Hello,

We sell radio-controlled toys and want a toy quadcopter that flies inside a spinning LED hoop, so that in a dim room it looks like a ball of light. Children will fly it indoors. We plan 100,000 a year, at no more than 11 US dollars ex works without the handset.

With the hoop parked level it must fit a tray of 145 x 145 x 55 mm. Our catalogue gives 49 g ready to fly. It runs from one 3.7 V rechargeable cell, draws 14 W on average and flies for 0.09 h, about five and a half minutes. At half charge it should still lift 1.4 times its own weight, to recover from a bump.

The hoop should turn at 500 rpm or more. It must also stop on command, within 5 degrees of level for landing and of upright for show in the air. White light at the front should show which way it points.

It will hit walls, fall 0.5 m onto hard floors, and be grabbed and twisted by the hoop. None of that may break the drive. We expect 200 flights from each toy. It must pass EN IEC 62115, so a child who bridges live metal or blocks a motor must not make anything hot.

It has to work with our 2.4 GHz handset and with our charging lead, which takes a keyed two-pole plug at 2.0 mm pitch. The cell must come out without tools.

The maker is a contract toy moulder with hand assembly. Their moulds can have two slides at most, and housing walls under about 0.9 mm do not fill well except in the easiest-flowing resins.

Please send us a design and tell us plainly where it falls short.

Regards,
Product manager, flying toys

**Design reasoning**

**What the brief turns into**

- Energy: 14 W × 0.09 h / 3.7 V = 0.34 Ah. I take a 0.35 Ah cell, which weighs 10 g.
- Lift: the parts add up to about 58 g, so each of four rotors carries 0.058 × 9.81 / 4 = 0.14 N in hover.
- Hoop: I aim for 600 rpm, to have margin over 500.
- Abuse: a 0.5 m fall brings 0.058 × 9.81 × 0.5 = 0.28 J, often onto one end of the hoop's axle. A twisted hoop must slip before a tooth breaks.

**A ball that lies flat in a 55 mm tray**

| Choice | Taken | Rejected, and why |
|---|---|---|
| Hoop axle | Level, through the body | Upright: the hoop could never lie flat and would stand 135 mm tall |
| Power to the LEDs | Two slip rings on the axle | Coin cells in the hoop: 0.5 W at 3.7 V is 0.14 A, too much for them, and a second battery to change |
| Lift motors | Brushed coreless, 7 x 16 | Brushless: longer life, but four three-phase controllers strain the 11 dollars |
| Axle bearings | Plain plastic collars | Ball bearings: more cost for a surface speed of only 0.13 m/s |
| Hoop reduction | Three spur stages | Two equal stages need about 62 teeth on the axle, 12.7 mm in radius at module 0.4; the flight board is 9.5 mm above it |

The rotors stand on a 50 mm square with 43 mm propellers, 7 mm apart. Their tips reach 59.2 mm from the hoop's centre.

The guard ring ties the motor pods together, but it lies below the blades and alone would not fence their tips. The level hoop meets a wall first; with the hoop upright, the propellers at nose and tail would be exposed. So a fence stands on the ring at the height of the blades and bends round the tips of each propeller, 1 mm clear of them. A fence in one circle would strike the honeycomb webs beside the hoop's hubs.

The fence reaches 61.2 mm from the hoop's centre. The rim's inner radius is 62.8 mm, which leaves 1.6 mm; 60.8 mm would clear the blades but strike the fence. The rim is 132.2 mm across, and 134.6 over its latches.

**Lift on a sagging cell**

I estimate hover at 28,300 rpm and 0.7 mN m per rotor. The motor peaks at 1.4 mN m. Flat out it should reach 38,000 rpm on a fresh cell and 35,000 at half charge. Lift goes with speed squared: (35/28.3)² = 1.53 times the weight, and 1.80 when fresh. All five drives at peak torque draw about 11.2 A; the 35C cell gives 12 A. That gap of 0.8 A rests on estimates and must be measured.

**Turning the hoop**

A 7 x 14 coreless motor lies beside the axle. Stages of 10:27, 10:36 and 10:39 give 37.9 to 1, so 600 rpm needs 22,700 rpm of the motor's free 40,000. Even if the whole rim moved at its top speed of 4.05 m/s, air drag would be 0.6 × 1.2 × (0.0033 × 0.405) × 4.05² × 0.0645 = 1.0 mN m. The drive is rated at 7 mN m and peaks at 23. Acetal and nylon gears alternate along the train, because unlike plastics wear each other less.

**Twists and knocks**

The output gear is loose on the axle core. A 9 N spring seats it on two 45 degree dogs, which I estimate let go at 0.04 to 0.055 N m, above the motor's 0.023. At 0.055 the most loaded pinion sees 14.1 mN m / 2 mm = 7.05 N, or 7.05 / (1.6 × 0.4 × 0.3) = 37 MPa at the tooth root. Moist PA6 yields at about 45 MPa, so the clutch's upper limit must be proved on samples. The clutch re-engages every half turn, where the hoop looks the same.

The slip rings are stainless tubes, 4 mm with a 0.2 mm wall, over a plastic core that insulates one pole from the other. They also carry the bending: the tube is about 19 times as stiff as even a solid 3.5 mm core (193 GPa × 4.3 mm⁴ against 6 GPa × 7.4 mm⁴).

Along its length the axle floats 0.3 mm. A knock from the right lands on a saddle of the deck. One from the left lands on the gear plate, whose two struts close a 0.3 mm gap and bear on gusseted posts of the frame.

**Stopping level or upright**

Two pins stand on the output gear, 90 degrees apart. Forward, they lift a sprung pawl and pass. In reverse, one lands on the pawl and presses it onto a rib of the deck. A hollow potentiometer without end stops tells the processor which pin is coming. After the clutch has slipped by half a turn, the processor has to park the hoop once to find the pins again. Level comes out 2.5 degrees nose up.

**Pieces, at 100,000 a year**

This volume pays for a mould for every plastic piece and a progressive die for the brushes.

| Piece | Material | Process, and what it asks |
|---|---|---|
| Frame | ABS | Moulded; slides for nose and battery mouth |
| Canopy, gear case | ABS | Moulded, no slides |
| Deck | ABS | Moulded; one slide for the pawl's lugs |
| Guard ring, hoop halves | PP | Moulded, 0.7 walls; short latches need its stretch |
| Propellers, two hands | PP | Moulded |
| Gear plate, first and output gears | Acetal | Moulded |
| Pinion, second gear, pawl | PA6 | Moulded |
| Axle core | PA6-GF30 | Moulded, parted along its axis |
| Sleeves | Stainless 304, nickel plated | Sawn tube |
| Brushes | Phosphor bronze, 0.15 | Stamped and bent |
| Clutch and pawl springs | Stainless 304 | Coiled |
| Flight and sensor boards | FR4, 0.6 | Etched and soldered |

Bought: motors, cell, plug and socket, potentiometer, switch, two white 3 mm lamps, a strip of twelve colour LEDs, a washer, three 1 mm pins and eighteen 1.2 x 5 screws.

**Leads and live metal**

The lift motors' leads leave the cans at the bottom and run in the arms' open channels. Two brushes feed the sleeves, so no wire twists. The sleeves are bare between body and hoop, so a resettable fuse guards them. A current shunt lets the processor stop the motors above 12 A or when a lift motor is blocked. A blocked hoop motor draws only 1 A, and a stop for it isn't in the design yet: the processor must cut it off when the potentiometer stands still. The flight board carries the 2.4 GHz radio with a wire aerial.

**Order of assembly and service**

1. Build the axle with its gear, spring, washer and left sleeve.
2. Build the gearbox round it; add sensor and right sleeve.
3. Push the nose lamp into the frame. Fit the pawl to the deck, screw the drive on, and lower both into the frame.
4. Add brushes, socket, headlamp, lift motors and flight board.
5. Latch the canopy, then the guard ring.
6. Close the hoop round axle and strip with latches and eight screws.
7. Press on the propellers; slide in the cell.

Propellers pull off by hand. The cell's catch is pushed down by its tab with the toy in the hand, since it must dip 1.8 mm and the tab stands only 1.2 mm off the floor.

**Check against the brief**

| Target | Verdict |
|---|---|
| 145 x 145 x 55 mm | Met: 134.6 x 134.6 x 48.8 |
| 49 g | Missed: about 58 g. Bought parts other than screws and pins take 26 g; walls that fill take much of the rest. Neither the walls nor the cell can shrink, so I need your answer before release for moulds: may the catalogue say 58 g? |
| 0.09 h at 14 W, 3.7 V | To be tested: 0.35 × 3.7 / 14 = 0.093 h. The fence and the larger hoop add 1.4 g, so hover draws about 13.7 × (57.8 / 56.4)^1.5 = 14.2 W, which leaves 0.091 h, with no reserve. That is 0.2 W over your figure: the propellers must gain efficiency, or can you allow it? |
| 1.4 times weight at half charge | To be tested: 1.53 estimated |
| Hoop at 500 rpm | To be tested: 600 intended |
| Parks within 5 degrees | To be tested: 2.5 by the geometry and about 1 more from bearing play, but only gear friction stops it drifting off the pawl |
| Light at the front | Met: two white lamps |
| 0.5 m falls, twisting | To be tested |
| 200 flights (18 h) | Potentiometer: 10⁶ rated turns / 600 rpm = 28 h. Lift motors' brushes: to be tested, as are the hoop motor, the slip rings' brushes, and the pawl and its spring, lifted 2 × 600 × 60 × 18 = 1.3 million times |
| EN IEC 62115 | To be tested, once the hoop motor has its stop |
| Handset | To be tested |
| Charging plug, cell out by hand | Cell: met, by the catch's tab. Plug: keyed, two poles at 2.0 mm; please confirm your lead's key and polarity |
| Two slides at most | Met: two for the frame, one for the deck |
| Wall thickness | Met for the housings, but without margin: 0.92 in most ABS walls and 0.89 at the mouth of the gear case's motor socket; 0.7 in easy-flowing PP. The button's 0.6 neck and the 0.55 blade edges must be proved in first shots |
| 11 dollars | Not costed: parts and hand assembly have yet to be quoted. Brushed motors, plain bearings and latches serve it |

A danger that remains: the fence guards the blades from the side only. From above and below, a finger can still reach them. The processor stops a blocked lift motor, but whether it does so soon enough, and whether a hard knock bends the fence into the blades, must be tested before release for moulds.

Weak spots still open: after a hard knock on the left hub, the gear plate carries the potentiometer toward the right brush. They stand 2.5 mm apart and the struts land after 0.3 mm, so they touch only if plate, struts or posts give way, which the knock tests must rule out. The output gear and the second gear stand 0.25 mm apart but can move 0.15 and 0.2 mm toward each other, so at the ends of their play they touch and rub. The gear case's boss under the second gear must rise by 0.15 mm, which keeps them 0.05 mm apart.

design.py (build123d, millimetres) builds the pieces and their assembly, and ends with product, the parts list, where each made piece names the folder of its shop programs. Its other words: bodies: what moves as one, the first standing still; joins: how the copies of a body hold; joints: a tree, each at 0 in the pose drawn; stops: copies that meet at the end of a range; couples: gears, screws, belts and cables; followers: pushed along until they touch; springs: their two ends; cables: drawn only; order: each copy with the way it comes from, and how far; show: about six seconds of the product at work; yearly: how many are made in a year; spec: the ratings, loads, sizes and flows of such a product; drives: what moves each axis; balances: it walks, flies, swims or balances. Part 1 of 2:

FILE: design.py
"""Toy quadcopter inside a spinning LED hoop. The axle lies along x, the nose points to -y."""

import functools
import math

from build123d import *


# General
WALL, SHELL, CANOPY_WALL, THIN, DRAFT = 0.92, 1.03, 1, 0.7, 0.6     # THIN is for PP; the thinnest walls that fill
AXLE_Z = 29.5                               # also the seam of frame and canopy
HOOP_LEAN = -2.5                            # parked on its pawl, nose up
SCREW_D, SCREW_L, SCREW_HEAD_D, SCREW_HEAD_H = 1.2, 5, 2.3, 1
PILOT_D, PILOT_DEPTH, CLEAR_D, BOSS_D = 0.95, 5, 1.4, 2.9
PIN_D, PIN_L, PIN_FIT = 1, 8, 0.015         # ISO 2338

# Loop latches, alike on canopy, caps and hoop
LOOP_W, LOOP_T, LOOP_GAP, LOOP_ROOT, LOOP_DROP = 4.8, 1.1, 0.12, 2.3, 3.5
WINDOW_W, WINDOW_DROP = 2.4, 2.3
BARB_W, BARB_OUT, BARB_LAND, BARB_PLAY = 1.9, 0.6, 0.3, (0.06, 0.18)      # play under the barb, at its root and its tip
BODY_LOOP_T, BODY_LOOP_ROOT, BODY_LOOP_FREE, BODY_BARB_OUT = 1.05, 3.2, 1.8, 0.48
LAND_DROP = WINDOW_DROP - BARB_PLAY[1] - BARB_LAND / 2

# Motors: coreless 716
MOTOR_D, MOTOR_L, SHAFT_D, SHAFT_L, SHAFT_FIT = 7, 16, 0.8, 5, 0.05
HOOP_MOTOR_L = 14                           # coreless 714
MOTOR_SEAT_D, MOTOR_GRIP, LEAD_SPREAD = 6.96, 2.2, 0.9      # the seats grip over a short length

# Body
BODY_R, KNEE_Z, BELLY_R, BELLY_Z = 22, 20.4, 16.4, 14.8      # R: centre to flat of the octagon
SHOULDER_Z, CROWN_R, CROWN_Z, TOP_Z = 37.3, 17.1, 42.9, 44
BODY_LATCH = 6.3                            # from the middle of each square face
COLLAR_D, COLLAR_OUT, BEARING_D = 6.8, 2.6, 4.2
NOSE_Z, NOSE_D, NOSE_OUT, NOSE_CUP_D = 22.5, 7.4, 1.6, 5.2
LAMP_D, LAMP_L, LAMP_FLANGE_D, LAMP_FLANGE_T, LAMP_LEAD, LAMP_PITCH = 3, 4.2, 3.8, 1, 1.6, 2.54
HEADLAMP_Y, NOSE_LAMP_Y = -22.7, -20.7      # fronts of the flanges
BUTTON_D, BUTTON_SLIT, BUTTON_NECK = 6.8, 0.5, 2.4
BUTTON_T, BUTTON_FLEX, STEM_D, STEM_Y = 0.6, (-3.7, -1.4), 1.8, 1      # thinned at the neck; the stem rests on the switch, so that it travels only the stroke
SWITCH_Y, SWITCH_SIZE, SWITCH_H, PLUNGER_D, PLUNGER_OUT, STROKE = 0.7, (3, 2.5), 1.2, 1.5, 0.4, 0.15      # B3U-1000P

# Battery bay
BAY_W, BAY_FRONT, BAY_REAR, BAY_Z, BAY_CORNER, BAY_EDGE = 25.7, -19.4, 18, 2, 3, 2.4
BAY_SLOT_W, BAY_SLOT_TOP, WINDOW_TOP, FRONT_SLOT_PITCH, SIDE_SLOT_PITCH = 3.3, 12.2, 11.5, 6.3, 7.2
BATTERY_W, BATTERY_H, BATTERY_L, BATTERY_FRONT = 23, 10.5, 32.5, -17.3
FRONT_SLOT_WRAP, SIDE_SLOT_WRAP, PIP_D, PIP_H, PIP_Z = 4.4, 3.2, 1.3, 0.2, 10.2
PULL_TAB, PULL_TAB_X = (8, 10, 0.3), 3      # the cell's tape tab
CATCH_W, CATCH_L, CATCH_H, CATCH_TAB, CATCH_DIP, MOUTH_Y = 9, 16, 1.8, 5, 0.8, 16.6
HOLD_X, HOLD_FROM, HOLD_PLAY = 8.5, 7, 0.25     # two ribs keep the cell's end down behind the catch, and leave its middle room to swell
SOCKET_W, SOCKET_H, SOCKET_L, SOCKET_X, SOCKET_Y = 6, 4.4, 10, -6.3, 11.5     # two poles at 2.0
SOCKET_BARB, SOCKET_BARB_L, SOCKET_BARB_Z = 0.5, 2.5, (0.6, 2.6)
SOCKET_PLAY, BRIDGE_L = 0.2, 2              # room behind the socket's barbs and under the bridge that holds its inner end down
PLUG_W, PLUG_H, PLUG_L, PLUG_IN, PLUG_PITCH = 4.8, 3.2, 11, 4.5, 2

# Arms, pods, legs and guard ring
ROTOR_XY = 25
POD_AT = ROTOR_XY * math.sqrt(2)
POD_D, POD_Z, POD_TOP, CAP_TOP = 10.4, 22.5, 37.6, 43.8
POD_SLOTS, POD_SLOT_W, POD_SLOT_TOP = 10, 1.45, 33.5
POD_SLOT_ROOT_W, POD_FLOOR = 0.95, 2.2      # the slots narrow toward the leg, and leave it webs 1 wide and as deep as the floor
CAP_SLOT_W, CAP_SLOT_DEPTH, CAP_HOLE_D, CAP_GRIP = 1.3, 2.7, 4, 0.05
LEG_TOP_D, LEG_FOOT_D, FOOT_EDGE = 6, 5.5, 1.6
ARM_W, CHANNEL_W, GUSSET_REACH, GUSSET_Z = 4.2, 2.05, 4.6, 11
ARM_TOP = ((21.3, 29), (24, 28.2), (27, 29.4), (29.3, 32.2), (30.6, 35.8))   # radius, height
RING_D, RING_H = 81.4, 3.2
FENCE_R, FENCE_Z, FENCE_H = 22.8, 44.6, 2.8     # round the tips of each propeller; R: to the middle of its wall
FENCE_LEGS, FENCE_LEG_W = (-95, 0, 95), 2.4     # the middle leg stands on a spoke, the others where the fence crosses the ring
MOTOR_TOP, MOTOR_PLAY = CAP_TOP - WALL, 0.15

# Propellers
PROP_Z, PROP_HUB_D, PROP_HUB_H, PROP_PLANE, PROP_VENT_D = 44.3, 4.4, 4.5, 1.7, 0.5
BLADE_EDGE, BLADE_T = 0.55, 0.9
BLADE = ((1.4, 3, 32), (4, 4.8, 28), (7, 6.6, 23), (10.5, 8, 18), (14, 8.4, 15), (17, 7.6, 13), (19.3, 5.8, 12), (20.6, 3.7, 11), (21.4, 1.2, 11))   # radius, width, pitch angle

# Hoop
HOOP_OUT, HOOP_IN, HOOP_H, HOOP_SLOPE_OUT, HOOP_SLOPE_IN = 66.1, 62.8, 4.3, 0.65, 0.2
HUB_X, HUB_W, HUB_H, HUB_FLAT, HUB_EDGE = 46.4, 12.8, 4.2, 4, 1.6
HUB_VENTS, HUB_VENT_Y, HUB_VENT = (54.3, 57, 59.7), 4.3, (1.5, 2.5)
HUB_SLOTS = ((48.5, 5), (50.4, 3.2))        # place, length
HUB_RIBS, HUB_LEAD_X, HUB_LEAD_Y = (55.65, 58.35), 53.1, 3.8
HUB_SCREW, RIM_SCREW, RIM_BOSS_D, SCREW_SEAT = (50.5, 4.2), (51.9, 33.95), 4.3, 1
CELL_SIDE, CELL_AT, CELL_TURN, WEB_T, WEB_H = 4.35, (54.8, 15.25), -10, 0.75, 1
STRIP_R, STRIP_T, STRIP_W, LEDS, LED_SIZE = 64.25, 0.2, 4, 12, (0.6, 1.6, 1.5)

# Axle: the sleeves are hard-drawn stainless tube, slipped on the core and bonded
SLEEVE_D, SLEEVE_WALL, SLEEVE_L, RIGHT_SLEEVE_X, LEFT_SLEEVE_X = 4, 0.2, 43.4, 11.6, -10.2      # their inner ends
CORE_D, CORE_END, CORE_TANG, CORE_POCKET, CORE_PLAY = 4, 62.2, 2.2, (15, 53), 0.1
CORE_SEAT_D, HUB_GRIP, END_PLAY = SLEEVE_D - 2 * SLEEVE_WALL - 0.1, 0.08, 0.15
POT_HOLE_D, POT_HOLE_FLAT, POT_PLAY, POT_SEAT_X = 4, 3.5, 0.12, 8.5      # the SV01's hole; the core stands clear of it all round, so that it carries no axle load

# Slip clutch. The output gear is free on the core, and a spring of 9 N seats it on two 45 degree dogs of the core's flange.
# It lets go at 0.04 to 0.055 N m either way (the motor gives 0.023, the teeth bear 0.11, a parking pin 0.22), and clicks in each half turn, where the hoop parks alike
FLANGE_D, FLANGE_X, DOG_W, DOG_H, DOG_GAP = 7.4, (5.25, 6.15), 0.8, 0.5, 0.05
CLUTCH_D, CLUTCH_WIRE, CLUTCH_L, CLUTCH_FREE, CLUTCH_COILS = 5.6, 0.6, 7.5, 11.5, 4
WASHER_D, WASHER_BORE, WASHER_T = 7, 3.7, 0.5       # DIN 433 M3.5

# Hoop drive, 37.9 to 1
MODULE, OUTPUT_MODULE, SHIFT, TIP_CUT, BACKLASH = 0.3, 0.4, 0.35, 0.1, 0.04      # the pinions' tips are cut back, to keep a land
PINION_TEETH, FIRST_TEETH, SECOND_TEETH, OUTPUT_TEETH = 10, 27, 36, 39
MOTOR_AT, FIRST_WAY = (-9.4, 4), 247
MOTOR_X, CASE_X, PLATE_X, PLATE_BOSS_X, PIN_END_X = -0.4, 0.6, (6.3, 7.3), 8.2, 7.4
PINION_X, FIRST_X, SECOND_X, OUTPUT_X = (0.7, 2.7), (0.8, 2.1, 6.1), (2.3, 4.7, 6.1), (2.85, 4.45)
GEAR_HUB_D, GEAR_BORE_D, PIN_SEAT_D, PIN_SLOT, GATE_SINK, MOTOR_SOCKET_L = 5.8, 1.06, 1.04, 0.2, 0.4, 5
STOP_R, STOP_D, STOP_END_X = 5.2, 2.2, 0.1
CASE_SCREWS, CASE_FOOT = ((-15.2, 3.8), (-14.7, -7.7)), -10.4
PLATE_WINDOWS = (((5.2, -5.6), 3.6), ((7.2, -11), 3), ((0, -6.4), 3.6), ((-9.4, 4), 5.4), ((-8.2, -11.6), 2.6))
STRUT_Z, STRUT_W, STRUT_GAP = 24.2, 2, 0.3      # at a knock on the left hub, two struts of the gear plate land on the frame's right posts
PAWL_Y, PAWL_NOSE, PAWL_TAIL, PAWL_T, PAWL_HUB_D, PAWL_X, PAWL_SWING = 11.6, 6.7, 3.7, 1.6, 3.6, (0.4, 2.2), 44
PAWL_BEVEL, PAWL_TAIL_X = 1, (1, 2.8)       # the pins lift the nose by its bevel; the tail lies midway between the lugs, where its spring can bow
PAWL_LUGS, PAWL_PIN_X = ((-0.9, 0.2), (3.6, 4.7)), -1.9        # the pin lies between a stop of the deck and a finger of the gear plate
PAWL_REST = (5.9, 7.7)      # the rest stands just clear of the pins, so that it takes their load and the pivot little
SPRING_D, SPRING_WIRE, SPRING_L, SPRING_FREE, SPRING_COILS = 2.8, 0.2, 9, 11.5, 12      # long enough to bow with the tail and stay on its pegs
POT_W, POT_H, POT_T, POT_ROTOR_D, POT_LEADS = 11, 12, 2.1, 6, ((-2.5, -1), (0, -1), (2.5, -1), (0, 1))
SENSOR_W, SENSOR_V, SENSOR_HOLE_D, SENSOR_SCREW = 12.4, (-12.4, 8.2), 6, (3.2, -10.1)
SENSOR_PADS = ((-4.8, -10.6), (-3, -10.6), (-1.2, -10.6))

# Deck, brushes and flight board
DECK_Z, DECK_W, DECK_FRONT, DECK_REAR = 14.2, 23.1, -18.2, 16.9
DECK_WINDOWS = (((-6.9, -2.4), 5, 5), ((-1.6, -2.4), 3.2, 5), ((3, -2.4), 3.6, 5), ((SOCKET_X, 7.8), 3.8, 3.4), *[((x, y), 6.2, 4.8) for x in (-6.1, 1.5) for y in (-14.2, -8.4)])      # place, width, length
BEAM_Y, BEAM_H, GUSSET_Y = 5.5, 4.5, 1.8
DECK_SCREW, EAR_W, EAR_Z, EAR_LEAN = (14.6, 4.8), 4, 20.4, 3
FOOT_SCREW, FOOT_W, FOOT_Z, FOOT_T = (9.9, 11.5), 4.2, 19.4, 1
BRUSH_T, BRUSH_W, BRUSH_FOOT_W, BRUSH_BEND, BRUSH_TOP, BRUSH_LIP, BRUSH_FLARE = 0.15, 2.4, 3.4, 0.4, 30.7, 1.6, 35
BRUSH_TAG, BRUSH_TAG_W = 4, 1.6
BOARD_Z, BOARD_T, BOARD_R, POST_D = 39, 0.6, 17.7, 3
BOARD_REST_X, BOARD_REST_W, BOARD_REST_GAP = -2.1, 2.6, 0.1     # deck and gear plate each back the board beside the switch
POSTS = ((13.6, 8.4), (13.6, -8.4), (-15.4, 4.2))
WIRE_HOLES = {      # in the flight board: plus first
    "front left rotor": ((-8.6, -14.4), (-6.9, -16.1)), "front right rotor": ((10.4, -12.6), (8.7, -14.3)),
    "rear right rotor": ((10.4, 12.6), (8.7, 14.3)), "rear left rotor": ((-10.4, 12.6), (-8.7, 14.3)),
    "hoop motor": ((-16.1, -0.4), (-16.1, -2.6)), "brushes": ((16.1, 4.4), (-16.1, -5)), "sensor": ((16.1, -5), (16.1, -3), (16.1, -1)),
    "headlamp": ((1.1, -16.1), (-1.1, -16.1)), "nose lamp": ((-3.1, -16.1), (-5, -16.1)), "battery": ((1.7, 15.5), (-1.7, 15.5)), "aerial": ((16.1, 1.7),),
}

# Leads
CELL_LEAD_D, MOTOR_LEAD_D, THIN_LEAD_D, LEAD_BEND = 1.3, 0.6, 0.5, 3.4      # the bend's radius, in diameters
CELL_LOOP, LEAD_LEVELS = 4.8, (27, 33.5)
LAMP_RISE_Y, SENSOR_RISE_X, AERIAL_Z, AERIAL_WAY = -18.2, 12.4, 34, ((8, 19), (19.6, 7.4), (19.6, 3))


def polar(radius, degrees, centre=(0, 0)):
    return centre[0] + radius * math.cos(math.radians(degrees)), centre[1] + radius * math.sin(math.radians(degrees))


def bearing(start, end):
    return math.degrees(math.atan2(end[1] - start[1], end[0] - start[0]))


def slope(height, degrees=DRAFT):
    return height * math.tan(math.radians(degrees))


def centres(teeth, module=MODULE):
    return module * (PINION_TEETH + teeth) / 2


def tip_r(teeth, module=MODULE):
    return module * (teeth / 2 + 1 + (SHIFT - TIP_CUT if teeth == PINION_TEETH else -SHIFT))


# Worked out from the sizes above
FIRST_AT = polar(centres(FIRST_TEETH), FIRST_WAY, MOTOR_AT)
FIRST_FAR = math.hypot(*FIRST_AT)
SECOND_FAR, OUTPUT_R = centres(OUTPUT_TEETH, OUTPUT_MODULE), tip_r(OUTPUT_TEETH, OUTPUT_MODULE)
SECOND_TURN = math.degrees(math.acos((FIRST_FAR ** 2 + SECOND_FAR ** 2 - centres(SECOND_TEETH) ** 2) / (2 * FIRST_FAR * SECOND_FAR)))
SECOND_AT = polar(SECOND_FAR, bearing((0, 0), FIRST_AT) + SECOND_TURN)
CLUTCH_X = LEFT_SLEEVE_X + WASHER_T
GEAR_HUB_X = (CLUTCH_X + CLUTCH_L, FLANGE_X[0] - DOG_GAP)
PAWL_AT = (PAWL_Y, polar(STOP_R, HOOP_LEAN)[1] - STOP_D / 2 - PAWL_T / 2)
PAWL_MID_X, PAWL_UNDER_Z = sum(PAWL_X) / 2, AXLE_Z + PAWL_AT[1] - PAWL_T / 2
SPRING_AT = (sum(PAWL_TAIL_X) / 2, PAWL_Y + PAWL_TAIL)
PIN_PLACES = (FIRST_AT, SECOND_AT)
DECK_TOP, BOARD_TOP, BRUSH_Z = DECK_Z + WALL, BOARD_Z + BOARD_T, EAR_Z + WALL
BRIDGE_W, BRIDGE_Z = SOCKET_W + 2 * SOCKET_BARB, DECK_TOP + SOCKET_H + SOCKET_PLAY      # its clear width and its underside
BRIDGE_END = SOCKET_Y + SOCKET_BARB_L + SOCKET_PLAY - slope(BRIDGE_Z - DECK_TOP - SOCKET_BARB_Z[1], 3)
DECK_EARS = (((DECK_SCREW[1] - EAR_W + 1.6, DECK_SCREW[1] + 1.6), EAR_Z, DECK_SCREW[0] + BRUSH_FOOT_W / 2), ((-5.5, -0.5), BELLY_Z + SHELL, DECK_W / 2 + 1.4))    # y to y, underside, reach
CORNERS = ((-1, -1), (1, -1), (1, 1), (-1, 1))
RIM_SCREWS = [(i * RIM_SCREW[0], j * RIM_SCREW[1]) for i, j in CORNERS]
HUB_SCREWS = [(i * HUB_SCREW[0], j * HUB_SCREW[1]) for i, j in CORNERS]
BODY_LATCHES = [Rot(0, 0, turn) * Pos(-BODY_LATCH, BODY_R, AXLE_Z) for turn in (0, 90, 180, 270)]
POD_PLACES = [Rot(0, 0, turn) * Pos(POD_AT, 0, 0) for turn in (45, 135, 225, 315)]
POD_LATCHES = [pod * Rot(0, 0, turn) * Pos(0, POD_D / 2, POD_TOP) for pod in POD_PLACES for turn in (0, 180)]
HOOP_LATCHES = [Rot(0, 0, turn) * Pos(0, HOOP_OUT, 0) * Rot(0, 180, 0) for turn in (0, 90, 180, 270)]
HOOP_LATCHES += [Rot(0, 0, turn) * Pos(0, HOOP_IN, 0) * Rot(180, 0, 0) for turn in (0, 180)]
STAND, CUT, KEEP = (Align.CENTER, Align.CENTER, Align.MIN), Mode.SUBTRACT, Mode.INTERSECT


# ---------------------------------------------------------------- shared features

def post(d, z0, z1, at=(0, 0), draft=DRAFT):
    """A round boss or core pin, d across at its free end z1 and growing by the draft toward z0."""
    radii = (d / 2 + slope(abs(z1 - z0), draft), d / 2)
    with BuildPart() as made, Locations((*at, min(z0, z1))):
        if draft:
            Cone(*(radii if z1 > z0 else radii[::-1]), abs(z1 - z0), align=STAND)
        else:
            Cylinder(d / 2, abs(z1 - z0), align=STAND)
    return made.part


def rod(d, z0, z1, at=(0, 0)):
    return post(d, z0, z1, at, 0)


def rib(xs, ys, z0, z1, draft=DRAFT):
    """A block that spans xs and ys at its free end z1 and grows by the draft toward z0."""
    with BuildPart() as made:
        for z, grow in ((z0, 2 * slope(abs(z1 - z0), draft)), (z1, 0)):
            with BuildSketch(Plane.XY.offset(z)), Locations((sum(xs) / 2, sum(ys) / 2)):
                Rectangle(abs(xs[1] - xs[0]) + grow, abs(ys[1] - ys[0]) + grow)
        loft(ruled=True)
    return made.part


def span(width, middle=0):
    return middle - width / 2, middle + width / 2


def along_x(solid, z=0):
    """Lays a solid that is built along z, on (y, z), along x."""
    return Pos(0, 0, z) * Plane.YZ.location * solid


def to_front(solid, z):
    """Lays a solid that is built along z toward the nose."""
    return Pos(0, 0, z) * Plane.XZ.location * solid


def octagons(*levels):
    with BuildPart() as made:
        for z, across in levels:
            with BuildSketch(Plane.XY.offset(z)):
                RegularPolygon(across, 8, major_radius=False, rotation=22.5)
        loft(ruled=True)
    return made.part


def pilot(top, at, depth=PILOT_DEPTH):
    """A cored hole for a tapping screw, with its lead-in."""
    with BuildPart() as made:
        add(post(PILOT_D - slope(depth, 0.7), top, top - depth, at, 0.7))
        add(post(PILOT_D, top, top - 0.2, at, 40))
    return made.part


def arch(width, z0, z1, reach, draft=DRAFT):
    """A slot with a round end at z1, open and wider at z0, that runs along x over reach."""
    way = math.copysign(1, z1 - z0)
    crown = width / 2 - slope(abs(z1 - z0), draft)
    with BuildPart() as made:
        with BuildSketch(Plane.YZ.offset(reach[0])):
            with BuildLine():
                Polyline((-crown, z1 - way * crown), (-width / 2, z0), (width / 2, z0), (crown, z1 - way * crown))
                ThreePointArc((crown, z1 - way * crown), (0, z1), (-crown, z1 - way * crown))
            make_face()
        extrude(amount=reach[1] - reach[0], dir=(1, 0, 0))
    return made.part


@functools.cache
def loop_window():
    """The window of a loop latch, open toward its root."""
    return rib(span(WINDOW_W), (LOOP_GAP, LOOP_GAP + LOOP_T + 0.3), 0, -WINDOW_DROP, 3)


@functools.cache
def loop_latch(sink, thick=LOOP_T, root=LOOP_ROOT, free=0):
    """A loop that hangs past the seam z = 0, outside the wall y = 0; from free to root its two legs reach sink into that wall."""
    outer, half = LOOP_GAP + thick, LOOP_W / 2
    with BuildPart() as made:
        with BuildSketch(Plane.YZ):
            Polygon((-sink, free), (LOOP_GAP - 0.05, free), (LOOP_GAP, -LOOP_DROP + 0.4), (LOOP_GAP + 0.25, -LOOP_DROP), (outer - 0.04, -LOOP_DROP),
                    (outer, 0), (outer - 0.03, root - 0.7), (outer - 0.7, root), (-sink, root), align=None)
        extrude(amount=LOOP_W, both=True)
        with BuildSketch(Plane.XZ) as front:
            Polygon((-half + 0.06, -LOOP_DROP), (half - 0.06, -LOOP_DROP), (half, 0), (half - 0.04, root + 1), (-half + 0.04, root + 1), (-half, 0), align=None)
            fillet(front.vertices().group_by(Axis.Y)[0], 1)
            edge, flare = WINDOW_W / 2, slope(WINDOW_DROP + root + 1, 3)
            Polygon((-edge, -WINDOW_DROP), (edge, -WINDOW_DROP), (edge + flare, root + 1), (-edge - flare, root + 1), align=None, mode=CUT)
        extrude(amount=3, both=True, mode=KEEP)
    return made.part


@functools.cache
def loop_reliefs():
    """Notches in the canopy's wall behind the legs of its loops."""
    return [place * rib((k * (WINDOW_W / 2 + 0.1), k * (LOOP_W / 2 + 0.05)), (-CANOPY_WALL - 0.5, LOOP_GAP + 0.05), -0.1, BODY_LOOP_FREE, 1) for place in BODY_LATCHES for k in (-1, 1)]


@functools.cache
def barb(out=BARB_OUT):
    """The ramp that a loop latch rides over, in the loop's own frame."""
    root, tip = (play - WINDOW_DROP for play in BARB_PLAY)
    with BuildPart() as made:
        with BuildSketch(Plane.YZ):
            Polygon((-0.6, root), (-0.1, root), (out, tip), (out, tip + BARB_LAND), (-0.1, -0.1), (-0.6, -0.1), align=None)
        extrude(amount=BARB_W / 2, both=True)
    return made.part


def collars(side):
    """Half collars on the seam, for the two sleeves and the headlamp; side 1 is the canopy's."""
    with BuildPart() as made:
        with BuildSketch(Plane.XZ):
            with Locations((BODY_R - 0.5, 0)):
                Rectangle(COLLAR_OUT + 0.5, COLLAR_D / 2, align=Align.MIN)
        revolve(axis=Axis.X)
        fillet(made.edges().sort_by(Axis.X)[-1], 0.6)
        split(bisect_by=Plane.XY, keep=Keep.TOP if side > 0 else Keep.BOTTOM)
    return [Pos(0, 0, AXLE_Z) * Rot(0, 0, turn) * made.part for turn in (0, 180, 270)]


def seam_bores():
    """The sleeves' bearings and the headlamp's seat."""
    far = BODY_R + COLLAR_OUT + 1
    return [along_x(rod(BEARING_D, BODY_R - 1.5, far), AXLE_Z), along_x(rod(BEARING_D, -far, -BODY_R + 1.5), AXLE_Z),
            to_front(rod(LAMP_D + 0.2, BODY_R - 1.5, far), AXLE_Z), to_front(rod(BEARING_D + 0.4, BODY_R + COLLAR_OUT - 1, far), AXLE_Z),
            to_front(rod(LAMP_FLANGE_D + 0.15, -HEADLAMP_Y - LAMP_FLANGE_T - 0.05, -HEADLAMP_Y + 0.05), AXLE_Z)]


def nose_bores():
    far = BODY_R + NOSE_OUT + 1
    return [to_front(rod(LAMP_D - 0.04, -NOSE_LAMP_Y - 0.3, far), NOSE_Z), to_front(rod(NOSE_CUP_D, BODY_R + 0.8, far), NOSE_Z)]


# ---------------------------------------------------------------- frame

def tub(inset=0):
    knee = BODY_R - slope(AXLE_Z - KNEE_Z, 1)
    return octagons((BELLY_Z + inset, BELLY_R - 0.46 * inset), (KNEE_Z + 0.46 * inset, knee - inset), (AXLE_Z, BODY_R - inset))


def bay(inset=0):
    top = KNEE_Z + 0.6
    with BuildPart() as made:
        with BuildSketch(Plane((0, 0, top), x_dir=(-1, 0, 0), z_dir=(0, 0, -1))) as plan:
            with Locations((0, (BAY_FRONT + BAY_REAR) / 2)):
                Rectangle(BAY_W - 2 * inset, BAY_REAR - BAY_FRONT - 2 * inset)
            fillet(plan.vertices().group_by(Axis.Y)[0], BAY_CORNER - inset)
        extrude(amount=top - BAY_Z - inset, taper=DRAFT)
        fillet(made.edges().group_by(Axis.Z)[0].sort_by(Axis.Y)[:-1], BAY_EDGE - inset)
    return made.part


@functools.cache
def bay_slots():
    """Vents that wrap round the bay's lower edges, and the two slits beside the battery catch."""
    def vent(wrap):
        return arch(BAY_SLOT_W + 0.3, BAY_Z - 1, BAY_SLOT_TOP, (-wrap, 1), 1) & rib((0.7 - wrap, 5), (-5, 5), BAY_Z - 1, BAY_SLOT_TOP + 1, 3)

    front = Pos(0, BAY_FRONT, 0) * Rot(0, 0, -90)
    window, side = vent(FRONT_SLOT_WRAP) & rib(span(12), span(10), 0, WINDOW_TOP, 0), vent(SIDE_SLOT_WRAP)
    slots = [front * Pos(0, k * FRONT_SLOT_PITCH, 0) * window for k in (-1, 1)]
    slots += [Rot(0, 0, turn) * Pos(BAY_W / 2, k * SIDE_SLOT_PITCH, 0) * side for turn in (0, 180) for k in (-1.5, -0.5, 0.5, 1.5)]
    slots.append(front * arch(BAY_SLOT_W + 0.3, BAY_Z - 1, BAY_SLOT_TOP, (-2, 1), 1) & front * rib((-1, 5), (-5, 5), BAY_Z - 1, BAY_SLOT_TOP + 1, 0.6))
    slots.append(front * (vent(FRONT_SLOT_WRAP) & rib(span(12), span(10), 0, BAY_Z + WALL + 0.4, 0)))
    return slots + [rib(span(1.2, k * (CATCH_W + 1.2) / 2), (BAY_REAR - CATCH_L, BAY_REAR + 1), BAY_Z - 1, BAY_Z + WALL, 3) for k in (-1, 1)]


@functools.cache
def rear_openings():
    """The battery's mouth and the socket's window."""
    inner = BAY_W - 2 * WALL - 2 * slope(KNEE_Z - BAY_Z)
    with BuildPart() as mouth:
        with BuildSketch(Plane.XZ.offset(-MOUTH_Y)) as outline:
            with Locations((0, BAY_Z + WALL)):
                Rectangle(inner, DECK_Z - BAY_Z - WALL, align=(Align.CENTER, Align.MIN))
            fillet(outline.vertices().group_by(Axis.Y)[0], BAY_EDGE - WALL + 0.1)
        extrude(amount=-3)
    window = to_front(rib(span(SOCKET_W + 2 * SOCKET_BARB + 0.3, SOCKET_X), (DECK_Z - 1, DECK_TOP + SOCKET_H + 0.2), -BODY_R - 1, -MOUTH_Y, 1), 0)
    return [mouth.part, window]


def arm_side(far):
    """An arm seen from its side: a waisted top, and an underside that sweeps down to the body."""
    with BuildSketch(Plane.XZ) as side:
        with BuildLine():
            Spline(*ARM_TOP)
            Polyline(ARM_TOP[-1], (far, ARM_TOP[-1][1]), (far, POD_Z), (26.5, POD_Z))
            TangentArc((26.5, POD_Z), (ARM_TOP[0][0], KNEE_Z + 0.2), tangent=(-1, 0))
            Line((ARM_TOP[0][0], KNEE_Z + 0.2), ARM_TOP[0])
        make_face()
    return side.sketch


def arm():
    """Arm, gusset, motor pod and leg, along +x."""
    with BuildPart() as made:
        extrude(arm_side(POD_AT - 4), amount=ARM_W, both=True)
        add(rib((15, 40), span(ARM_W - 2 * slope(POD_TOP - KNEE_Z)), POD_TOP, KNEE_Z), mode=KEEP)
        with BuildSketch(Plane.XZ) as turned:
            with Locations((POD_AT, 0)):
                Polygon((0, 0), (LEG_FOOT_D / 2, 0), (LEG_TOP_D / 2, POD_Z), (POD_D / 2 - 0.15, POD_Z), (POD_D / 2, POD_TOP - LAND_DROP), (POD_D / 2 - slope(LAND_DROP, 1), POD_TOP), (0, POD_TOP), align=None)
            fillet(turned.vertices().group_by(Axis.Y)[0].sort_by(Axis.X)[-1], FOOT_EDGE)
        revolve(axis=Axis((POD_AT, 0, 0), (0, 0, 1)))
        leg = POD_AT - LEG_TOP_D / 2
        with BuildPart():
            with BuildSketch(Plane.XZ):
                Polygon((leg - GUSSET_REACH, POD_Z + 0.3), (leg + 0.5, GUSSET_Z - 0.6), (leg + 0.5, POD_Z + 0.3), align=None)
            extrude(amount=2, both=True)
            add(rib((15, 40), span(WALL), POD_Z + 1, GUSSET_Z - 1), mode=KEEP)
    return made.part


def arm_room(grow=0):
    """Lead channel, motor seat and the core of the leg, along +x."""
    floor, channel = POD_Z + POD_FLOOR - grow, POD_Z + WALL - grow
    with BuildPart() as made:
        with BuildSketch(Plane.XZ) as turned:
            with Locations((POD_AT, 0)):
                seat, wall = MOTOR_SEAT_D / 2 + grow, POD_D / 2 - WALL - 0.08 + grow
                foot = MOTOR_TOP - MOTOR_L
                Polygon((0, 1 - grow), (LEG_FOOT_D / 2 - WALL + grow, 1 - grow), (LEG_TOP_D / 2 - WALL + grow, floor), (seat - 0.09, floor), (seat - slope(MOTOR_GRIP / 2), foot), (seat + slope(MOTOR_GRIP / 2), foot + MOTOR_GRIP),
                        (seat + 0.15, foot + MOTOR_GRIP + 0.4), (wall - 0.12, foot + MOTOR_GRIP + 0.4), (wall, POD_TOP), (0, POD_TOP), align=None)
            fillet(turned.vertices().group_by(Axis.Y)[0].sort_by(Axis.X)[-1], 0.7)
        revolve(axis=Axis((POD_AT, 0, 0), (0, 0, 1)))
        add(rib((BODY_R - 2, POD_AT - 1), span(CHANNEL_W - 2 * slope(POD_TOP - channel) + 2 * grow), POD_TOP, channel))
    return made.part


@functools.cache
def pod_slots():
    """Cooling slots of one pod, about its own axis; the two beside the arm are left out."""
    with BuildPart() as slot:
        add(arch(POD_SLOT_W, POD_Z - 0.2, POD_SLOT_TOP, (2.5, POD_D / 2 + 0.3)))
        with BuildSketch(Plane.XY.offset(POD_Z - 0.3)):
            leg, root, rim = LEG_TOP_D / 2, POD_SLOT_ROOT_W / 2, POD_SLOT_W / 2 + 0.15
            Polygon((leg - 0.6, -root + 0.1), (POD_D / 2, -rim), (POD_D, -rim), (POD_D, rim), (POD_D / 2, rim), (leg - 0.6, root - 0.1), align=None)
        extrude(amount=POD_SLOT_TOP - POD_Z + 1, taper=DRAFT, mode=KEEP)
        add(post(LEG_TOP_D + 0.04, POD_SLOT_TOP + 0.2, POD_Z - 0.4, draft=2.1), mode=CUT)
    return [Rot(0, 0, (k + 0.5) * 360 / POD_SLOTS) * slot.part for k in range(1 - POD_SLOTS // 2, POD_SLOTS // 2 - 1)]


@functools.cache
def make_frame():
    with BuildPart() as limb:
        add(arm())
        add(arm_room(), mode=CUT)
        with BuildPart(mode=Mode.PRIVATE) as guide:     # the motor stands on three ribs, which also guide its can
            add(rib((2.4, 3.9), span(WALL), POD_Z + POD_FLOOR - 0.3, MOTOR_TOP - MOTOR_L))
            with BuildSketch(Plane.XZ):
                can, wall, seat_top = MOTOR_D / 2 + 0.01, POD_D / 2 - WALL / 2, MOTOR_TOP - MOTOR_L + MOTOR_GRIP
                Polygon((can + 0.1, MOTOR_TOP - MOTOR_L - 0.2), (can, seat_top), (can + 0.11, POD_TOP - 1), (wall - 0.3, POD_TOP - 0.2), (wall, POD_TOP - 0.2), (wall, MOTOR_TOP - MOTOR_L - 0.2), align=None)
            extrude(amount=1, both=True)
            add(rib((0, POD_D), span(WALL - 0.1), POD_Z, POD_TOP, 1), mode=KEEP)
        add([Pos(POD_AT, 0, 0) * Rot(0, 0, turn) * guide.part for turn in (0, 108, -108)])
        add(rib((23.3, 25), (0.35, 1.3), POD_Z + 0.5, ARM_TOP[1][1] - 0.1))      # keeps the leads to one side
        with Locations((POD_AT, 0, 0)):
            add(pod_slots(), mode=CUT)
    with BuildPart() as inside:         # board posts and deck bosses
        add([post(POST_D, BELLY_Z, BOARD_Z, at) for at in POSTS])
        add([post(POST_D, BELLY_Z, EAR_Z, (k * DECK_SCREW[0], k * DECK_SCREW[1]), 1.5) for k in (-1, 1)])
        add(rib(span(WALL, (DECK_SCREW[0] + POSTS[0][0]) / 2), (DECK_SCREW[1] + 1, POSTS[0][1] - 1), BELLY_Z, EAR_Z - 0.5))
        for x, y in POSTS[:2]:      # gussets behind the gear plate's struts
            with BuildPart():
                with BuildSketch(Plane.XZ.offset(-y)):
                    Polygon((x, BELLY_Z), (BODY_R - SHELL, BELLY_Z), (BODY_R - SHELL, KNEE_Z), (x, STRUT_Z + WALL), align=None)
                extrude(amount=2, both=True)
                add(rib((0, BODY_R), span(WALL, y), BELLY_Z, STRUT_Z + WALL), mode=KEEP)
        with BuildPart():       # carries the hoop motor's end, and keeps it from backing out
            stop, top, ledge = MOTOR_X - HOOP_MOTOR_L - END_PLAY, AXLE_Z + MOTOR_AT[1] - 1.4, AXLE_Z + MOTOR_AT[1] - MOTOR_D / 2 - 0.1
            with BuildSketch(Plane.XZ.offset(-MOTOR_AT[0])):
                Polygon((stop + 1.6, BELLY_Z), (stop + 1.4, ledge), (stop + 0.03, ledge), (stop, top - 0.6), (stop - 0.6, top), (stop - 1.6, top), (stop - 4.5, KNEE_Z), (stop - 4.5, BELLY_Z), align=None)
            extrude(amount=2, both=True)
            add(rib((-BODY_R, 0), span(WALL, MOTOR_AT[0]), BELLY_Z, top), mode=KEEP)
        add(tub(WALL / 2) + rib(span(60), span(60), AXLE_Z - 1, TOP_Z, 0), mode=KEEP)
    with BuildPart() as frame:
        add([tub(), bay(), to_front(rod(NOSE_D, -BAY_FRONT - 0.5, BODY_R + NOSE_OUT), NOSE_Z)])
        add(to_front(rib(span(4.4), (NOSE_Z, AXLE_Z - 1), BODY_R - 0.6, BODY_R + NOSE_OUT - 0.3, 2), 0))       # joins the nose to the collar
        add([tub(SHELL), bay(WALL)], mode=CUT)
        add([Rot(0, 0, turn) * rib((BODY_R - 2, BODY_R + 1), span(CHANNEL_W - 2 * slope(POD_TOP - POD_Z - WALL)), POD_TOP, POD_Z + WALL) for turn in (45, 135, 225, 315)], mode=CUT)
        with PolarLocations(0, 4, 45):
            add(limb.part)
        add(inside.part)
        add([pilot(BOARD_Z, at) for at in POSTS] + [pilot(EAR_Z, (k * DECK_SCREW[0], k * DECK_SCREW[1]), PILOT_DEPTH - 0.5) for k in (-1, 1)], mode=CUT)
        add(rib(span(BAY_SLOT_W + 2.2), (BAY_FRONT + 0.6, BATTERY_FRONT - 0.15), BAY_Z + 0.6, DECK_Z) & bay(WALL / 2))    # battery stop and deck rest
        add(collars(-1))
        add(seam_bores() + nose_bores(), mode=CUT)
        add(bay_slots() + rear_openings(), mode=CUT)
        add(to_front(post(PIP_D - 0.6, -BAY_FRONT - 1.2, -BAY_FRONT - 1 + PIP_H, draft=45), PIP_Z))
        with BuildSketch(Plane.YZ):     # battery catch, and its release tab below the cell's way
            floor, face, end = BAY_Z + WALL, BATTERY_FRONT + BATTERY_L + 0.2, BAY_REAR + CATCH_TAB
            Polygon((face, BAY_Z), (BAY_REAR, BAY_Z), (BAY_REAR + 2, BAY_Z - CATCH_DIP), (end, BAY_Z - CATCH_DIP), (end, floor - CATCH_DIP), (BAY_REAR + 2, floor - CATCH_DIP),
                    (BAY_REAR + 0.6, floor), (face + 0.6, floor + CATCH_H), (face + 0.05, floor + CATCH_H), (face, floor), align=None)
        extrude(amount=CATCH_W / 2 - 0.3, both=True)
        add([place * barb(BODY_BARB_OUT) for place in BODY_LATCHES] + [place * barb() for place in POD_LATCHES])
    return frame.part


# ---------------------------------------------------------------- canopy and guard ring

def dome(inset=0):
    """The faceted canopy, closed by a shallow sphere."""
    shoulder = BODY_R - slope(SHOULDER_Z - AXLE_Z, 1)
    run = (shoulder - CROWN_R) / (CROWN_Z - SHOULDER_Z)
    radius = (CROWN_R ** 2 + (TOP_Z - CROWN_Z) ** 2) / (2 * (TOP_Z - CROWN_Z))
    with BuildPart() as made:
        add(octagons((AXLE_Z, BODY_R - inset), (SHOULDER_Z - 0.37 * inset, shoulder - inset), (TOP_Z + 1, shoulder - run * (TOP_Z + 1 - SHOULDER_Z) - 1.32 * inset)))
        with BuildSketch(Plane.XZ):
            with BuildLine():
                crown = CenterArc((0, TOP_Z - radius), radius - min(inset, WALL), 90, -12)
                Polyline(crown @ 1, ((crown @ 1).X, AXLE_Z - 1), (0, AXLE_Z - 1), crown @ 0)
            make_face()
        revolve(axis=Axis.Z, mode=KEEP)
    return made.part


@functools.cache
def button_slit():
    with BuildPart() as made:
        add(post(BUTTON_D, TOP_Z + 0.5, TOP_Z - 1.4, draft=3))
        add(post(BUTTON_D - 2 * BUTTON_SLIT, TOP_Z - 1.4, TOP_Z + 0.5, draft=3), mode=CUT)
        middle = (BUTTON_D - BUTTON_SLIT) / 2
        end = BUTTON_NECK / 2 + BUTTON_SLIT
        add(rib(span(2 * end), (-BUTTON_D, 0), TOP_Z - 2, TOP_Z + 1, 0), mode=CUT)
        add([post(BUTTON_SLIT + 0.1, TOP_Z + 0.5, TOP_Z - 1.4, (k * end, -math.sqrt(middle ** 2 - end ** 2)), 3) for k in (-1, 1)])       # round ends, which start no crack
    return made.part


@functools.cache
def make_canopy():
    with BuildPart() as canopy:
        add(dome())
        fillet(canopy.edges().filter_by(lambda edge: edge.center().Z > AXLE_Z + 1 and edge.center().Z < CROWN_Z + 0.3), 0.5)
        add(dome(CANOPY_WALL), mode=CUT)
        add(post(BUTTON_D - 2 * BUTTON_SLIT - 0.3, TOP_Z - 0.5, TOP_Z - CANOPY_WALL - 0.15, draft=10))       # stiffens the button
        with BuildPart(mode=CUT):       # the button bends where it is thinned
            add(rib(span(BUTTON_D - 1), BUTTON_FLEX, TOP_Z - 2, TOP_Z, 20))
            add(post(BUTTON_D + 0.2, TOP_Z - 2, TOP_Z, draft=3), mode=KEEP)
            add(dome(BUTTON_T), mode=KEEP)
        add(button_slit(), mode=CUT)
        add(post(STEM_D, TOP_Z - 0.5, BOARD_TOP + SWITCH_H + PLUNGER_OUT, (0, STEM_Y), 1))      # button stem
        add(collars(1))
        add(seam_bores() + loop_reliefs(), mode=CUT)
        add([place * loop_latch(0.4, BODY_LOOP_T, BODY_LOOP_ROOT, BODY_LOOP_FREE) for place in BODY_LATCHES])
        with PolarLocations(0, 4, 45):      # tongues that centre it in the frame
            add(rib((BODY_R - SHELL - 1.1, BODY_R - SHELL - 0.12), span(1, 6.5), AXLE_Z, AXLE_Z - 1.5, 2))
            add(rib((BODY_R - SHELL - 1.16, BODY_R - 0.6), span(1.1, 6.5), SHOULDER_Z + 2, AXLE_Z) & dome(WALL / 2))
    return canopy.part


@functools.cache
def cap_slots():
    """Vents in the upper edge of one cap, about its own axis."""
    with BuildPart() as slot:
        add(arch(CAP_SLOT_W + 0.2, CAP_TOP + 0.3, CAP_TOP - CAP_SLOT_DEPTH, (3, POD_D / 2 + 0.3), 2.5))
        add(post(MOTOR_D + 0.3, CAP_TOP - CAP_SLOT_DEPTH - 0.2, CAP_TOP + 0.5, draft=3), mode=CUT)
    return [Rot(0, 0, (k + 0.5) * 360 / POD_SLOTS) * slot.part for k in range(POD_SLOTS)]


def cap_room(grow=0):
    return post(POD_D - 2 * THIN - 0.25 + 2 * grow, POD_TOP, MOTOR_TOP + MOTOR_PLAY + grow)


@functools.cache
def make_guard_ring():
    with BuildPart() as cap:
        add(post(POD_D - 2 * slope(CAP_TOP - POD_TOP), POD_TOP, CAP_TOP))
        fillet(cap.edges().sort_by(Axis.Z)[-1], 0.4)
        add(rib((3.8, RING_D / 2 - POD_AT - 0.5), span(4.4), POD_TOP, POD_TOP + RING_H - 0.1))
        add([cap_room(), rod(CAP_HOLE_D, POD_TOP, CAP_TOP)], mode=CUT)
        with PolarLocations(0, POD_SLOTS // 2):     # crush ribs that grip the top of the can
            add(rib((MOTOR_D / 2 + 0.1, POD_D / 2 - 0.5), span(THIN), MOTOR_TOP + 0.3, POD_TOP + 0.6))
            add(rib((MOTOR_D / 2 - CAP_GRIP, POD_D / 2 - 0.8), span(THIN), MOTOR_TOP + 0.3, MOTOR_TOP - 2, 0))
        add(cap_slots(), mode=CUT)
    with BuildPart() as lobe:
        with BuildSketch(Plane.XZ) as wall:
            with Locations((FENCE_R, FENCE_Z)):
                Trapezoid(THIN + 0.08, FENCE_H, 90 - DRAFT, align=(Align.CENTER, Align.MIN))
            chamfer(wall.vertices().group_by(Axis.Y)[-1], 0.15)
        revolve(axis=Axis.Z)
    with BuildPart() as fence:      # open over the body, and joined from lobe to lobe
        add([place * lobe.part for place in POD_PLACES])
        add(rib(span(2 * ROTOR_XY - 0.4), span(2 * ROTOR_XY - 0.4), FENCE_Z - 1, FENCE_Z + FENCE_H + 1, 0), mode=CUT)
        with PolarLocations(0, 4):
            add(rib((ROTOR_XY, ROTOR_XY + THIN), span(2 * (ROTOR_XY - FENCE_R)), FENCE_Z, FENCE_Z + FENCE_H - 0.1))
    with BuildPart() as ring:
        with BuildSketch(Plane.XZ) as band:
            with Locations((RING_D / 2 - THIN / 2, POD_TOP)):
                Trapezoid(THIN + 0.08, RING_H, 90 - DRAFT, align=(Align.CENTER, Align.MIN))
            chamfer(band.vertices().group_by(Axis.Y)[-1], 0.15)
        revolve(axis=Axis.Z)
        add([place * cap.part for place in POD_PLACES])
        add([place * rib((RING_D / 2 - POD_AT - 0.5, FENCE_R), span(THIN), POD_TOP, POD_TOP + RING_H - 0.2) for place in POD_PLACES])      # spokes
        add([place * Rot(0, 0, turn) * rib(span(THIN, FENCE_R), span(FENCE_LEG_W), POD_TOP, FENCE_Z + 0.3) for place in POD_PLACES for turn in FENCE_LEGS])
        add(fence.part)
        add([place * loop_latch(0.7) for place in POD_LATCHES])
    return ring.part


# ---------------------------------------------------------------- propellers

def blade_section(radius, width, pitch, hand):
    """A flat-bottomed aerofoil across the blade; hand 1 leads with its +y edge."""
    rise = hand * slope(1, pitch)
    point = lambda y, up: (y, PROP_PLANE + y * rise + up)
    thick = BLADE_EDGE + (BLADE_T - BLADE_EDGE) * min(width / 4, 1)
    with BuildSketch(Plane.YZ.offset(radius)) as section:
        with BuildLine():
            back, front = -width / 2, width / 2
            Polyline(point(back, BLADE_EDGE / 2), point(back, -BLADE_EDGE / 2), point(front, -BLADE_EDGE / 2), point(front, BLADE_EDGE / 2))
            ThreePointArc(point(front, BLADE_EDGE / 2), point(0, thick - BLADE_EDGE / 2), point(back, BLADE_EDGE / 2))
        make_face()
    return section.sketch

@functools.cache
def propeller(hand):
    with BuildPart() as blade:
        loft([blade_section(*row, hand) for row in BLADE])
    with BuildPart() as made:
        with BuildSketch(Plane.XZ) as hub:
            r = PROP_HUB_D / 2
            Polygon((0, 0), (r, 0), (r, 3), (r - 0.15, 3.3), (r - 0.2, PROP_HUB_H), (0, PROP_HUB_H), align=None)
            fillet(hub.vertices().group_by(Axis.Y)[-1].sort_by(Axis.X)[-1], 0.8)
        revolve(axis=Axis.Z)
        with PolarLocations(0, 2):
            add(blade.part)
        add(rod(PROP_VENT_D, 0, PROP_HUB_H), mode=CUT)
        add([rod(SHAFT_D - SHAFT_FIT, 0, MOTOR_TOP + SHAFT_L - PROP_Z), post(SHAFT_D - SHAFT_FIT, 0, 0.4, draft=35)], mode=CUT)      # the shaft bottoms, and sets the height
    return made.part


def make_propeller_a():
    """Turns anticlockwise, seen from above."""
    return propeller(1)


def make_propeller_b():
    """Turns clockwise."""
    return propeller(-1)


# ---------------------------------------------------------------- hoop; its seam is z = 0

def band(inset=0):
    """Half of the band, or with an inset the channel for the LED strip."""
    top = 1 - inset / HOOP_H
    with BuildPart() as made:
        with BuildSketch(Plane.XZ) as section:
            Polygon((HOOP_IN + inset, 0), (HOOP_OUT - inset, 0), (HOOP_OUT - inset - HOOP_SLOPE_OUT * top, HOOP_H - inset), (HOOP_IN + inset + HOOP_SLOPE_IN * top, HOOP_H - inset), align=None)
            if not inset:
                fillet(section.vertices().group_by(Axis.Y)[-1], 0.6)
        revolve(axis=Axis.Z)
    return made.part


def hub(inset=0):
    """Half of the hub on +x, or with an inset the room in it."""
    half, high, flat = HUB_W / 2 - inset, HUB_H - inset, HUB_FLAT / 2 - inset / 4
    with BuildPart() as made:
        with BuildSketch(Plane.YZ.offset(HUB_X + inset)):
            with BuildLine():
                for k in (-1, 1):
                    TangentArc((k * flat, high), (k * half, 0), tangent=(k, 0))
                Line((-flat, high), (flat, high))
                Line((-half, 0), (half, 0))
            make_face()
        extrude(amount=HOOP_OUT - HUB_X, dir=(1, 0, 0))
        fillet(made.faces().sort_by(Axis.X)[0].edges().sort_by(Axis.Z)[1:], HUB_EDGE - inset)
        add(post(2 * (HOOP_IN + (0.1 if inset else 0.45)), HOOP_H + 1, -1), mode=KEEP)
    return made.part


@functools.cache
def hub_vents():
    with BuildPart() as made:
        with BuildSketch(Plane((0, 0, HUB_H + 0.3), x_dir=(1, 0, 0), z_dir=(0, 0, -1))):
            with Locations(*[(x, k * HUB_VENT_Y) for x in HUB_VENTS for k in (-1, 1)]):
                SlotOverall(HUB_VENT[1] + 0.2, HUB_VENT[0] + 0.2, rotation=90)
        extrude(amount=HUB_H - 1, taper=3)
        with BuildSketch(Plane((0, 0, HUB_H + 0.3), x_dir=(1, 0, 0), z_dir=(0, 0, -1))):
            for x, length in HUB_SLOTS:
                with Locations((x, 0)):
                    SlotOverall(length, 1.1, rotation=90)
        extrude(amount=1.7, taper=3)
    return made.part


def honeycomb():
    """The web on the +y side of the hub on +x."""
    pitch = CELL_SIDE * math.sqrt(3)
    cells = [polar(k * pitch, 90 + CELL_TURN, CELL_AT) for k in (-1, 0, 1, 2)]
    cells += [polar(pitch, CELL_TURN - 30, cell) for cell in cells]
    with BuildPart() as made:
        with BuildSketch():
            with Locations(*cells):
                RegularPolygon((pitch + WEB_T) / 2, 6, major_radius=False, rotation=CELL_TURN)
            with Locations(*cells):
                RegularPolygon((pitch - WEB_T) / 2, 6, major_radius=False, rotation=CELL_TURN, mode=CUT)
            Circle(HOOP_IN + 0.4, mode=KEEP)
            with Locations((0, HUB_W / 2 - 0.55)):
                Rectangle(HOOP_OUT, RIM_SCREW[1] - HUB_W / 2, align=Align.MIN, mode=KEEP)
        extrude(amount=WEB_H)
    return made.part


@functools.cache
def hoop_half():
    """What both halves share: band, hubs with their vents and axle seats, and honeycomb."""
    with BuildPart() as end:
        add(hub())
        web = honeycomb()
        add([web, mirror(web, Plane.XZ, mode=Mode.PRIVATE)])
        add(hub(THIN + 0.1), mode=CUT)
        with BuildPart():       # seats of the core's tang
            add([rib(span(1, x), span(5.4), HUB_H, 0) for x in HUB_RIBS])
            add(hub(0.3), mode=KEEP)
        add(rib((HUB_RIBS[0] - 1, HOOP_IN - 0.3), span(CORE_SEAT_D + 0.1), -1, CORE_TANG / 2, 0), mode=CUT)
        add(along_x(rod(SLEEVE_D - HUB_GRIP, HUB_X - 1, HUB_RIBS[0] - 1)), mode=CUT)       # the screws draw this onto the sleeve
        add(hub_vents(), mode=CUT)
    with BuildPart() as half:
        add(band())
        add(band(THIN), mode=CUT)
        with PolarLocations(0, 2):
            add(end.part)
            add(rib((HOOP_IN - 1, HOOP_IN + THIN + 0.3), span(1.2, HUB_LEAD_Y), -1, 0.6, 3), mode=CUT)     # lead notch
        with PolarLocations(0, LEDS, 0):    # ribs behind the strip
            add(rib((HOOP_IN + 0.5, STRIP_R - 0.08), span(THIN), HOOP_H - 0.5, 0.8, 1))
            add(rib((HOOP_IN + 0.6, HOOP_OUT - 0.8), span(THIN), HOOP_H - 0.5, STRIP_W / 2 + 0.03, 1))
    return half.part


def rim_bosses(d, high):
    """Screw bosses whose flanks run straight into the band."""
    with BuildPart() as boss:
        with BuildSketch():
            SlotCenterToCenter(d, d)
        extrude(amount=abs(high), taper=DRAFT, dir=(0, 0, math.copysign(1, high)))
        add(rib((-d, HOOP_IN + THIN - 0.1 - math.hypot(*RIM_SCREW) - d / 2), span(2 * d), -HOOP_H - 1, HOOP_H + 1, 0), mode=KEEP)
    return [Pos(*at) * Rot(0, 0, bearing((0, 0), at)) * Pos(d / 2, 0) * boss.part for at in RIM_SCREWS]


@functools.cache
def counterbores():
    return [post(SCREW_HEAD_D + 0.4, HOOP_H + 0.5, SCREW_SEAT, at) for at in RIM_SCREWS + HUB_SCREWS]


@functools.cache
def make_hoop_top():
    with BuildPart() as top:
        add(hoop_half())
        with PolarLocations(0, 2):      # pads under the hub screws' heads
            add([post(RIM_BOSS_D - 0.3, HUB_H, 0, (HUB_SCREW[0], k * HUB_SCREW[1])) & hub(0.3) for k in (-1, 1)])
        add([post(RIM_BOSS_D - 0.2, 0, HUB_H - 0.5, at) for at in RIM_SCREWS] + rim_bosses(RIM_BOSS_D, HUB_H))
        add(counterbores() + [rod(CLEAR_D, 0, SCREW_SEAT, at) for at in RIM_SCREWS + HUB_SCREWS], mode=CUT)
        add([place * barb() for place in HOOP_LATCHES])
    return top.part


@functools.cache
def make_hoop_bottom():
    with BuildPart() as bottom:
        add(mirror(hoop_half(), Plane.XY, mode=Mode.PRIVATE))
        add([post(BOSS_D, 0, -HUB_H - 0.3, at) for at in RIM_SCREWS + HUB_SCREWS])
        add([rod(PILOT_D, -HOOP_H - 1, 0, at) for at in RIM_SCREWS + HUB_SCREWS], mode=CUT)
        add([place * loop_latch(0.55) for place in HOOP_LATCHES])
    return bottom.part


def make_led_strip():
    with BuildPart() as strip:
        with BuildSketch():
            Circle(STRIP_R + STRIP_T)
            Circle(STRIP_R, mode=CUT)
        extrude(amount=STRIP_W / 2, both=True)
        with PolarLocations(STRIP_R + STRIP_T + LED_SIZE[0] / 2 - 0.05, LEDS, 180 / LEDS):
            Box(*LED_SIZE)
    return strip.part


# ---------------------------------------------------------------- axle

def dogs(deeper=0):
    """The clutch's two dogs, as one ridge across the flange; built along z, like the gears."""
    root, tip = FLANGE_X[0], FLANGE_X[0] - DOG_H - deeper
    with BuildPart() as made:
        with BuildSketch(Plane.XZ):
            Polygon((-DOG_W / 2 - DOG_H, root), (-DOG_W / 2 + deeper, tip), (DOG_W / 2 - deeper, tip), (DOG_W / 2 + DOG_H, root), align=None)
        extrude(amount=FLANGE_D, both=True)
    return made.part


@functools.cache
def make_axle_core():
    stem, journal, pot = CORE_SEAT_D / 2, CORE_D / 2, POT_HOLE_D / 2 - POT_PLAY
    with BuildPart() as core:
        with BuildSketch():
            Polygon((-CORE_END, 0), (CORE_END, 0), (CORE_END, stem - 0.4), (CORE_END - 0.7, stem), (RIGHT_SLEEVE_X, stem), (RIGHT_SLEEVE_X, pot), (POT_SEAT_X, pot), (POT_SEAT_X - 0.3, journal),
                    (FLANGE_X[1], journal), (FLANGE_X[1], FLANGE_D / 2), (FLANGE_X[0], FLANGE_D / 2), (FLANGE_X[0], journal), (CLUTCH_X + 0.3, journal), (CLUTCH_X, journal - 0.05),
                    (CLUTCH_X, stem), (-CORE_END + 0.7, stem), (-CORE_END, stem - 0.4), align=None)
        revolve(axis=Axis.X)
        add(along_x(dogs() & rod(FLANGE_D - 0.2, 0, FLANGE_X[1])))
        add(rib((POT_SEAT_X, CORE_END + 1), span(6), 4, POT_HOLE_FLAT - POT_HOLE_D / 2 - POT_PLAY, 5), mode=CUT)      # the flat runs out to the end, so that the potentiometer slides on
        for i, k in CORNERS:
            add(rib((i * (HUB_RIBS[0] - 0.6), i * (CORE_END + 1)), span(6), 4 * k, k * CORE_TANG / 2, 30), mode=CUT)      # the tangs, with ramps that lead the sleeves on
            add(rib((i * CORE_POCKET[0], i * CORE_POCKET[1]), span(1.7), 2 * k, k * 0.42, 2), mode=CUT)      # cored out under the sleeves
    return core.part


def tube(d, wall, length):
    with BuildPart() as made:
        with BuildSketch():
            Circle(d / 2)
            Circle(d / 2 - wall, mode=CUT)
        extrude(amount=length)
    return made.part


def make_sleeve():
    return tube(SLEEVE_D, SLEEVE_WALL, SLEEVE_L)


def make_clutch_spring():
    return tube(CLUTCH_D, CLUTCH_WIRE, CLUTCH_L)


# ---------------------------------------------------------------- hoop drive; built along z, which lies along the axle

def gear_outline(teeth, module):
    """Involute teeth of 20 degrees, the first on +x; pinions are shifted out and wheels in."""
    shift, angle = SHIFT if teeth == PINION_TEETH else -SHIFT, math.radians(20)
    pitch = module * teeth / 2
    base, tip, root = pitch * math.cos(angle), tip_r(teeth, module), pitch + module * (shift - 1.25)
    involute = lambda a: math.tan(a) - a
    thickness = module * (math.pi / 2 + 2 * shift * math.tan(angle)) - BACKLASH
    half = lambda r: math.degrees(thickness / (2 * pitch) + involute(angle) - involute(math.acos(min(base / r, 1))))
    start = max(base, root)
    with BuildSketch() as outline:
        with BuildLine():
            for k in range(teeth):
                turn, step = k * 360 / teeth, 360 / teeth
                for side in (-1, 1):
                    ThreePointArc(*[polar(r, turn + side * half(r)) for r in (start, (start + tip) / 2, tip)])
                    if start > root:
                        Line(polar(root, turn + side * half(start)), polar(start, turn + side * half(start)))
                Line(polar(tip, turn - half(tip)), polar(tip, turn + half(tip)))
                Line(polar(root, turn + half(start)), polar(root, turn + step - half(start)))
        make_face()
    return outline.sketch


def toothed(teeth, z0, z1, module=MODULE):
    with BuildPart() as made:
        extrude(Pos(0, 0, z0) * gear_outline(teeth, module), amount=z1 - z0, dir=(0, 0, 1))
    return made.part


def bore(d, z0, z1):
    """A through hole with a lead-in at each end."""
    return [rod(d, z0, z1), post(d, z0, z0 + 0.3, draft=30), post(d, z1, z1 - 0.3, draft=30)]


def recess(wheel_r, hub_d, face, depth):
    """Thins a wheel between its hub and its rim."""
    with BuildPart() as made:
        add(post(2 * wheel_r - 3, face, face + depth, draft=5))
        add(post(hub_d, face + depth, face, draft=5), mode=CUT)
    return made.part


@functools.cache
def make_pinion():
    with BuildPart() as pinion:
        add(toothed(PINION_TEETH, *PINION_X))
        add(bore(SHAFT_D - SHAFT_FIT, *PINION_X), mode=CUT)
    return pinion.part


@functools.cache
def make_first_gear():
    with BuildPart() as gear:
        add([toothed(FIRST_TEETH, *FIRST_X[:2]), toothed(PINION_TEETH, *FIRST_X[1:])])
        add([*bore(GEAR_BORE_D, FIRST_X[0], FIRST_X[2]), recess(tip_r(FIRST_TEETH), 2.4, FIRST_X[0], GATE_SINK)], mode=CUT)
    return gear.part


@functools.cache
def make_second_gear():
    with BuildPart() as gear:
        add([toothed(PINION_TEETH, *SECOND_X[:2], OUTPUT_MODULE), toothed(SECOND_TEETH, *SECOND_X[1:])])
        add([*bore(GEAR_BORE_D, SECOND_X[0], SECOND_X[2]), recess(tip_r(SECOND_TEETH), 2.4, SECOND_X[2], -GATE_SINK)], mode=CUT)
    return gear.part
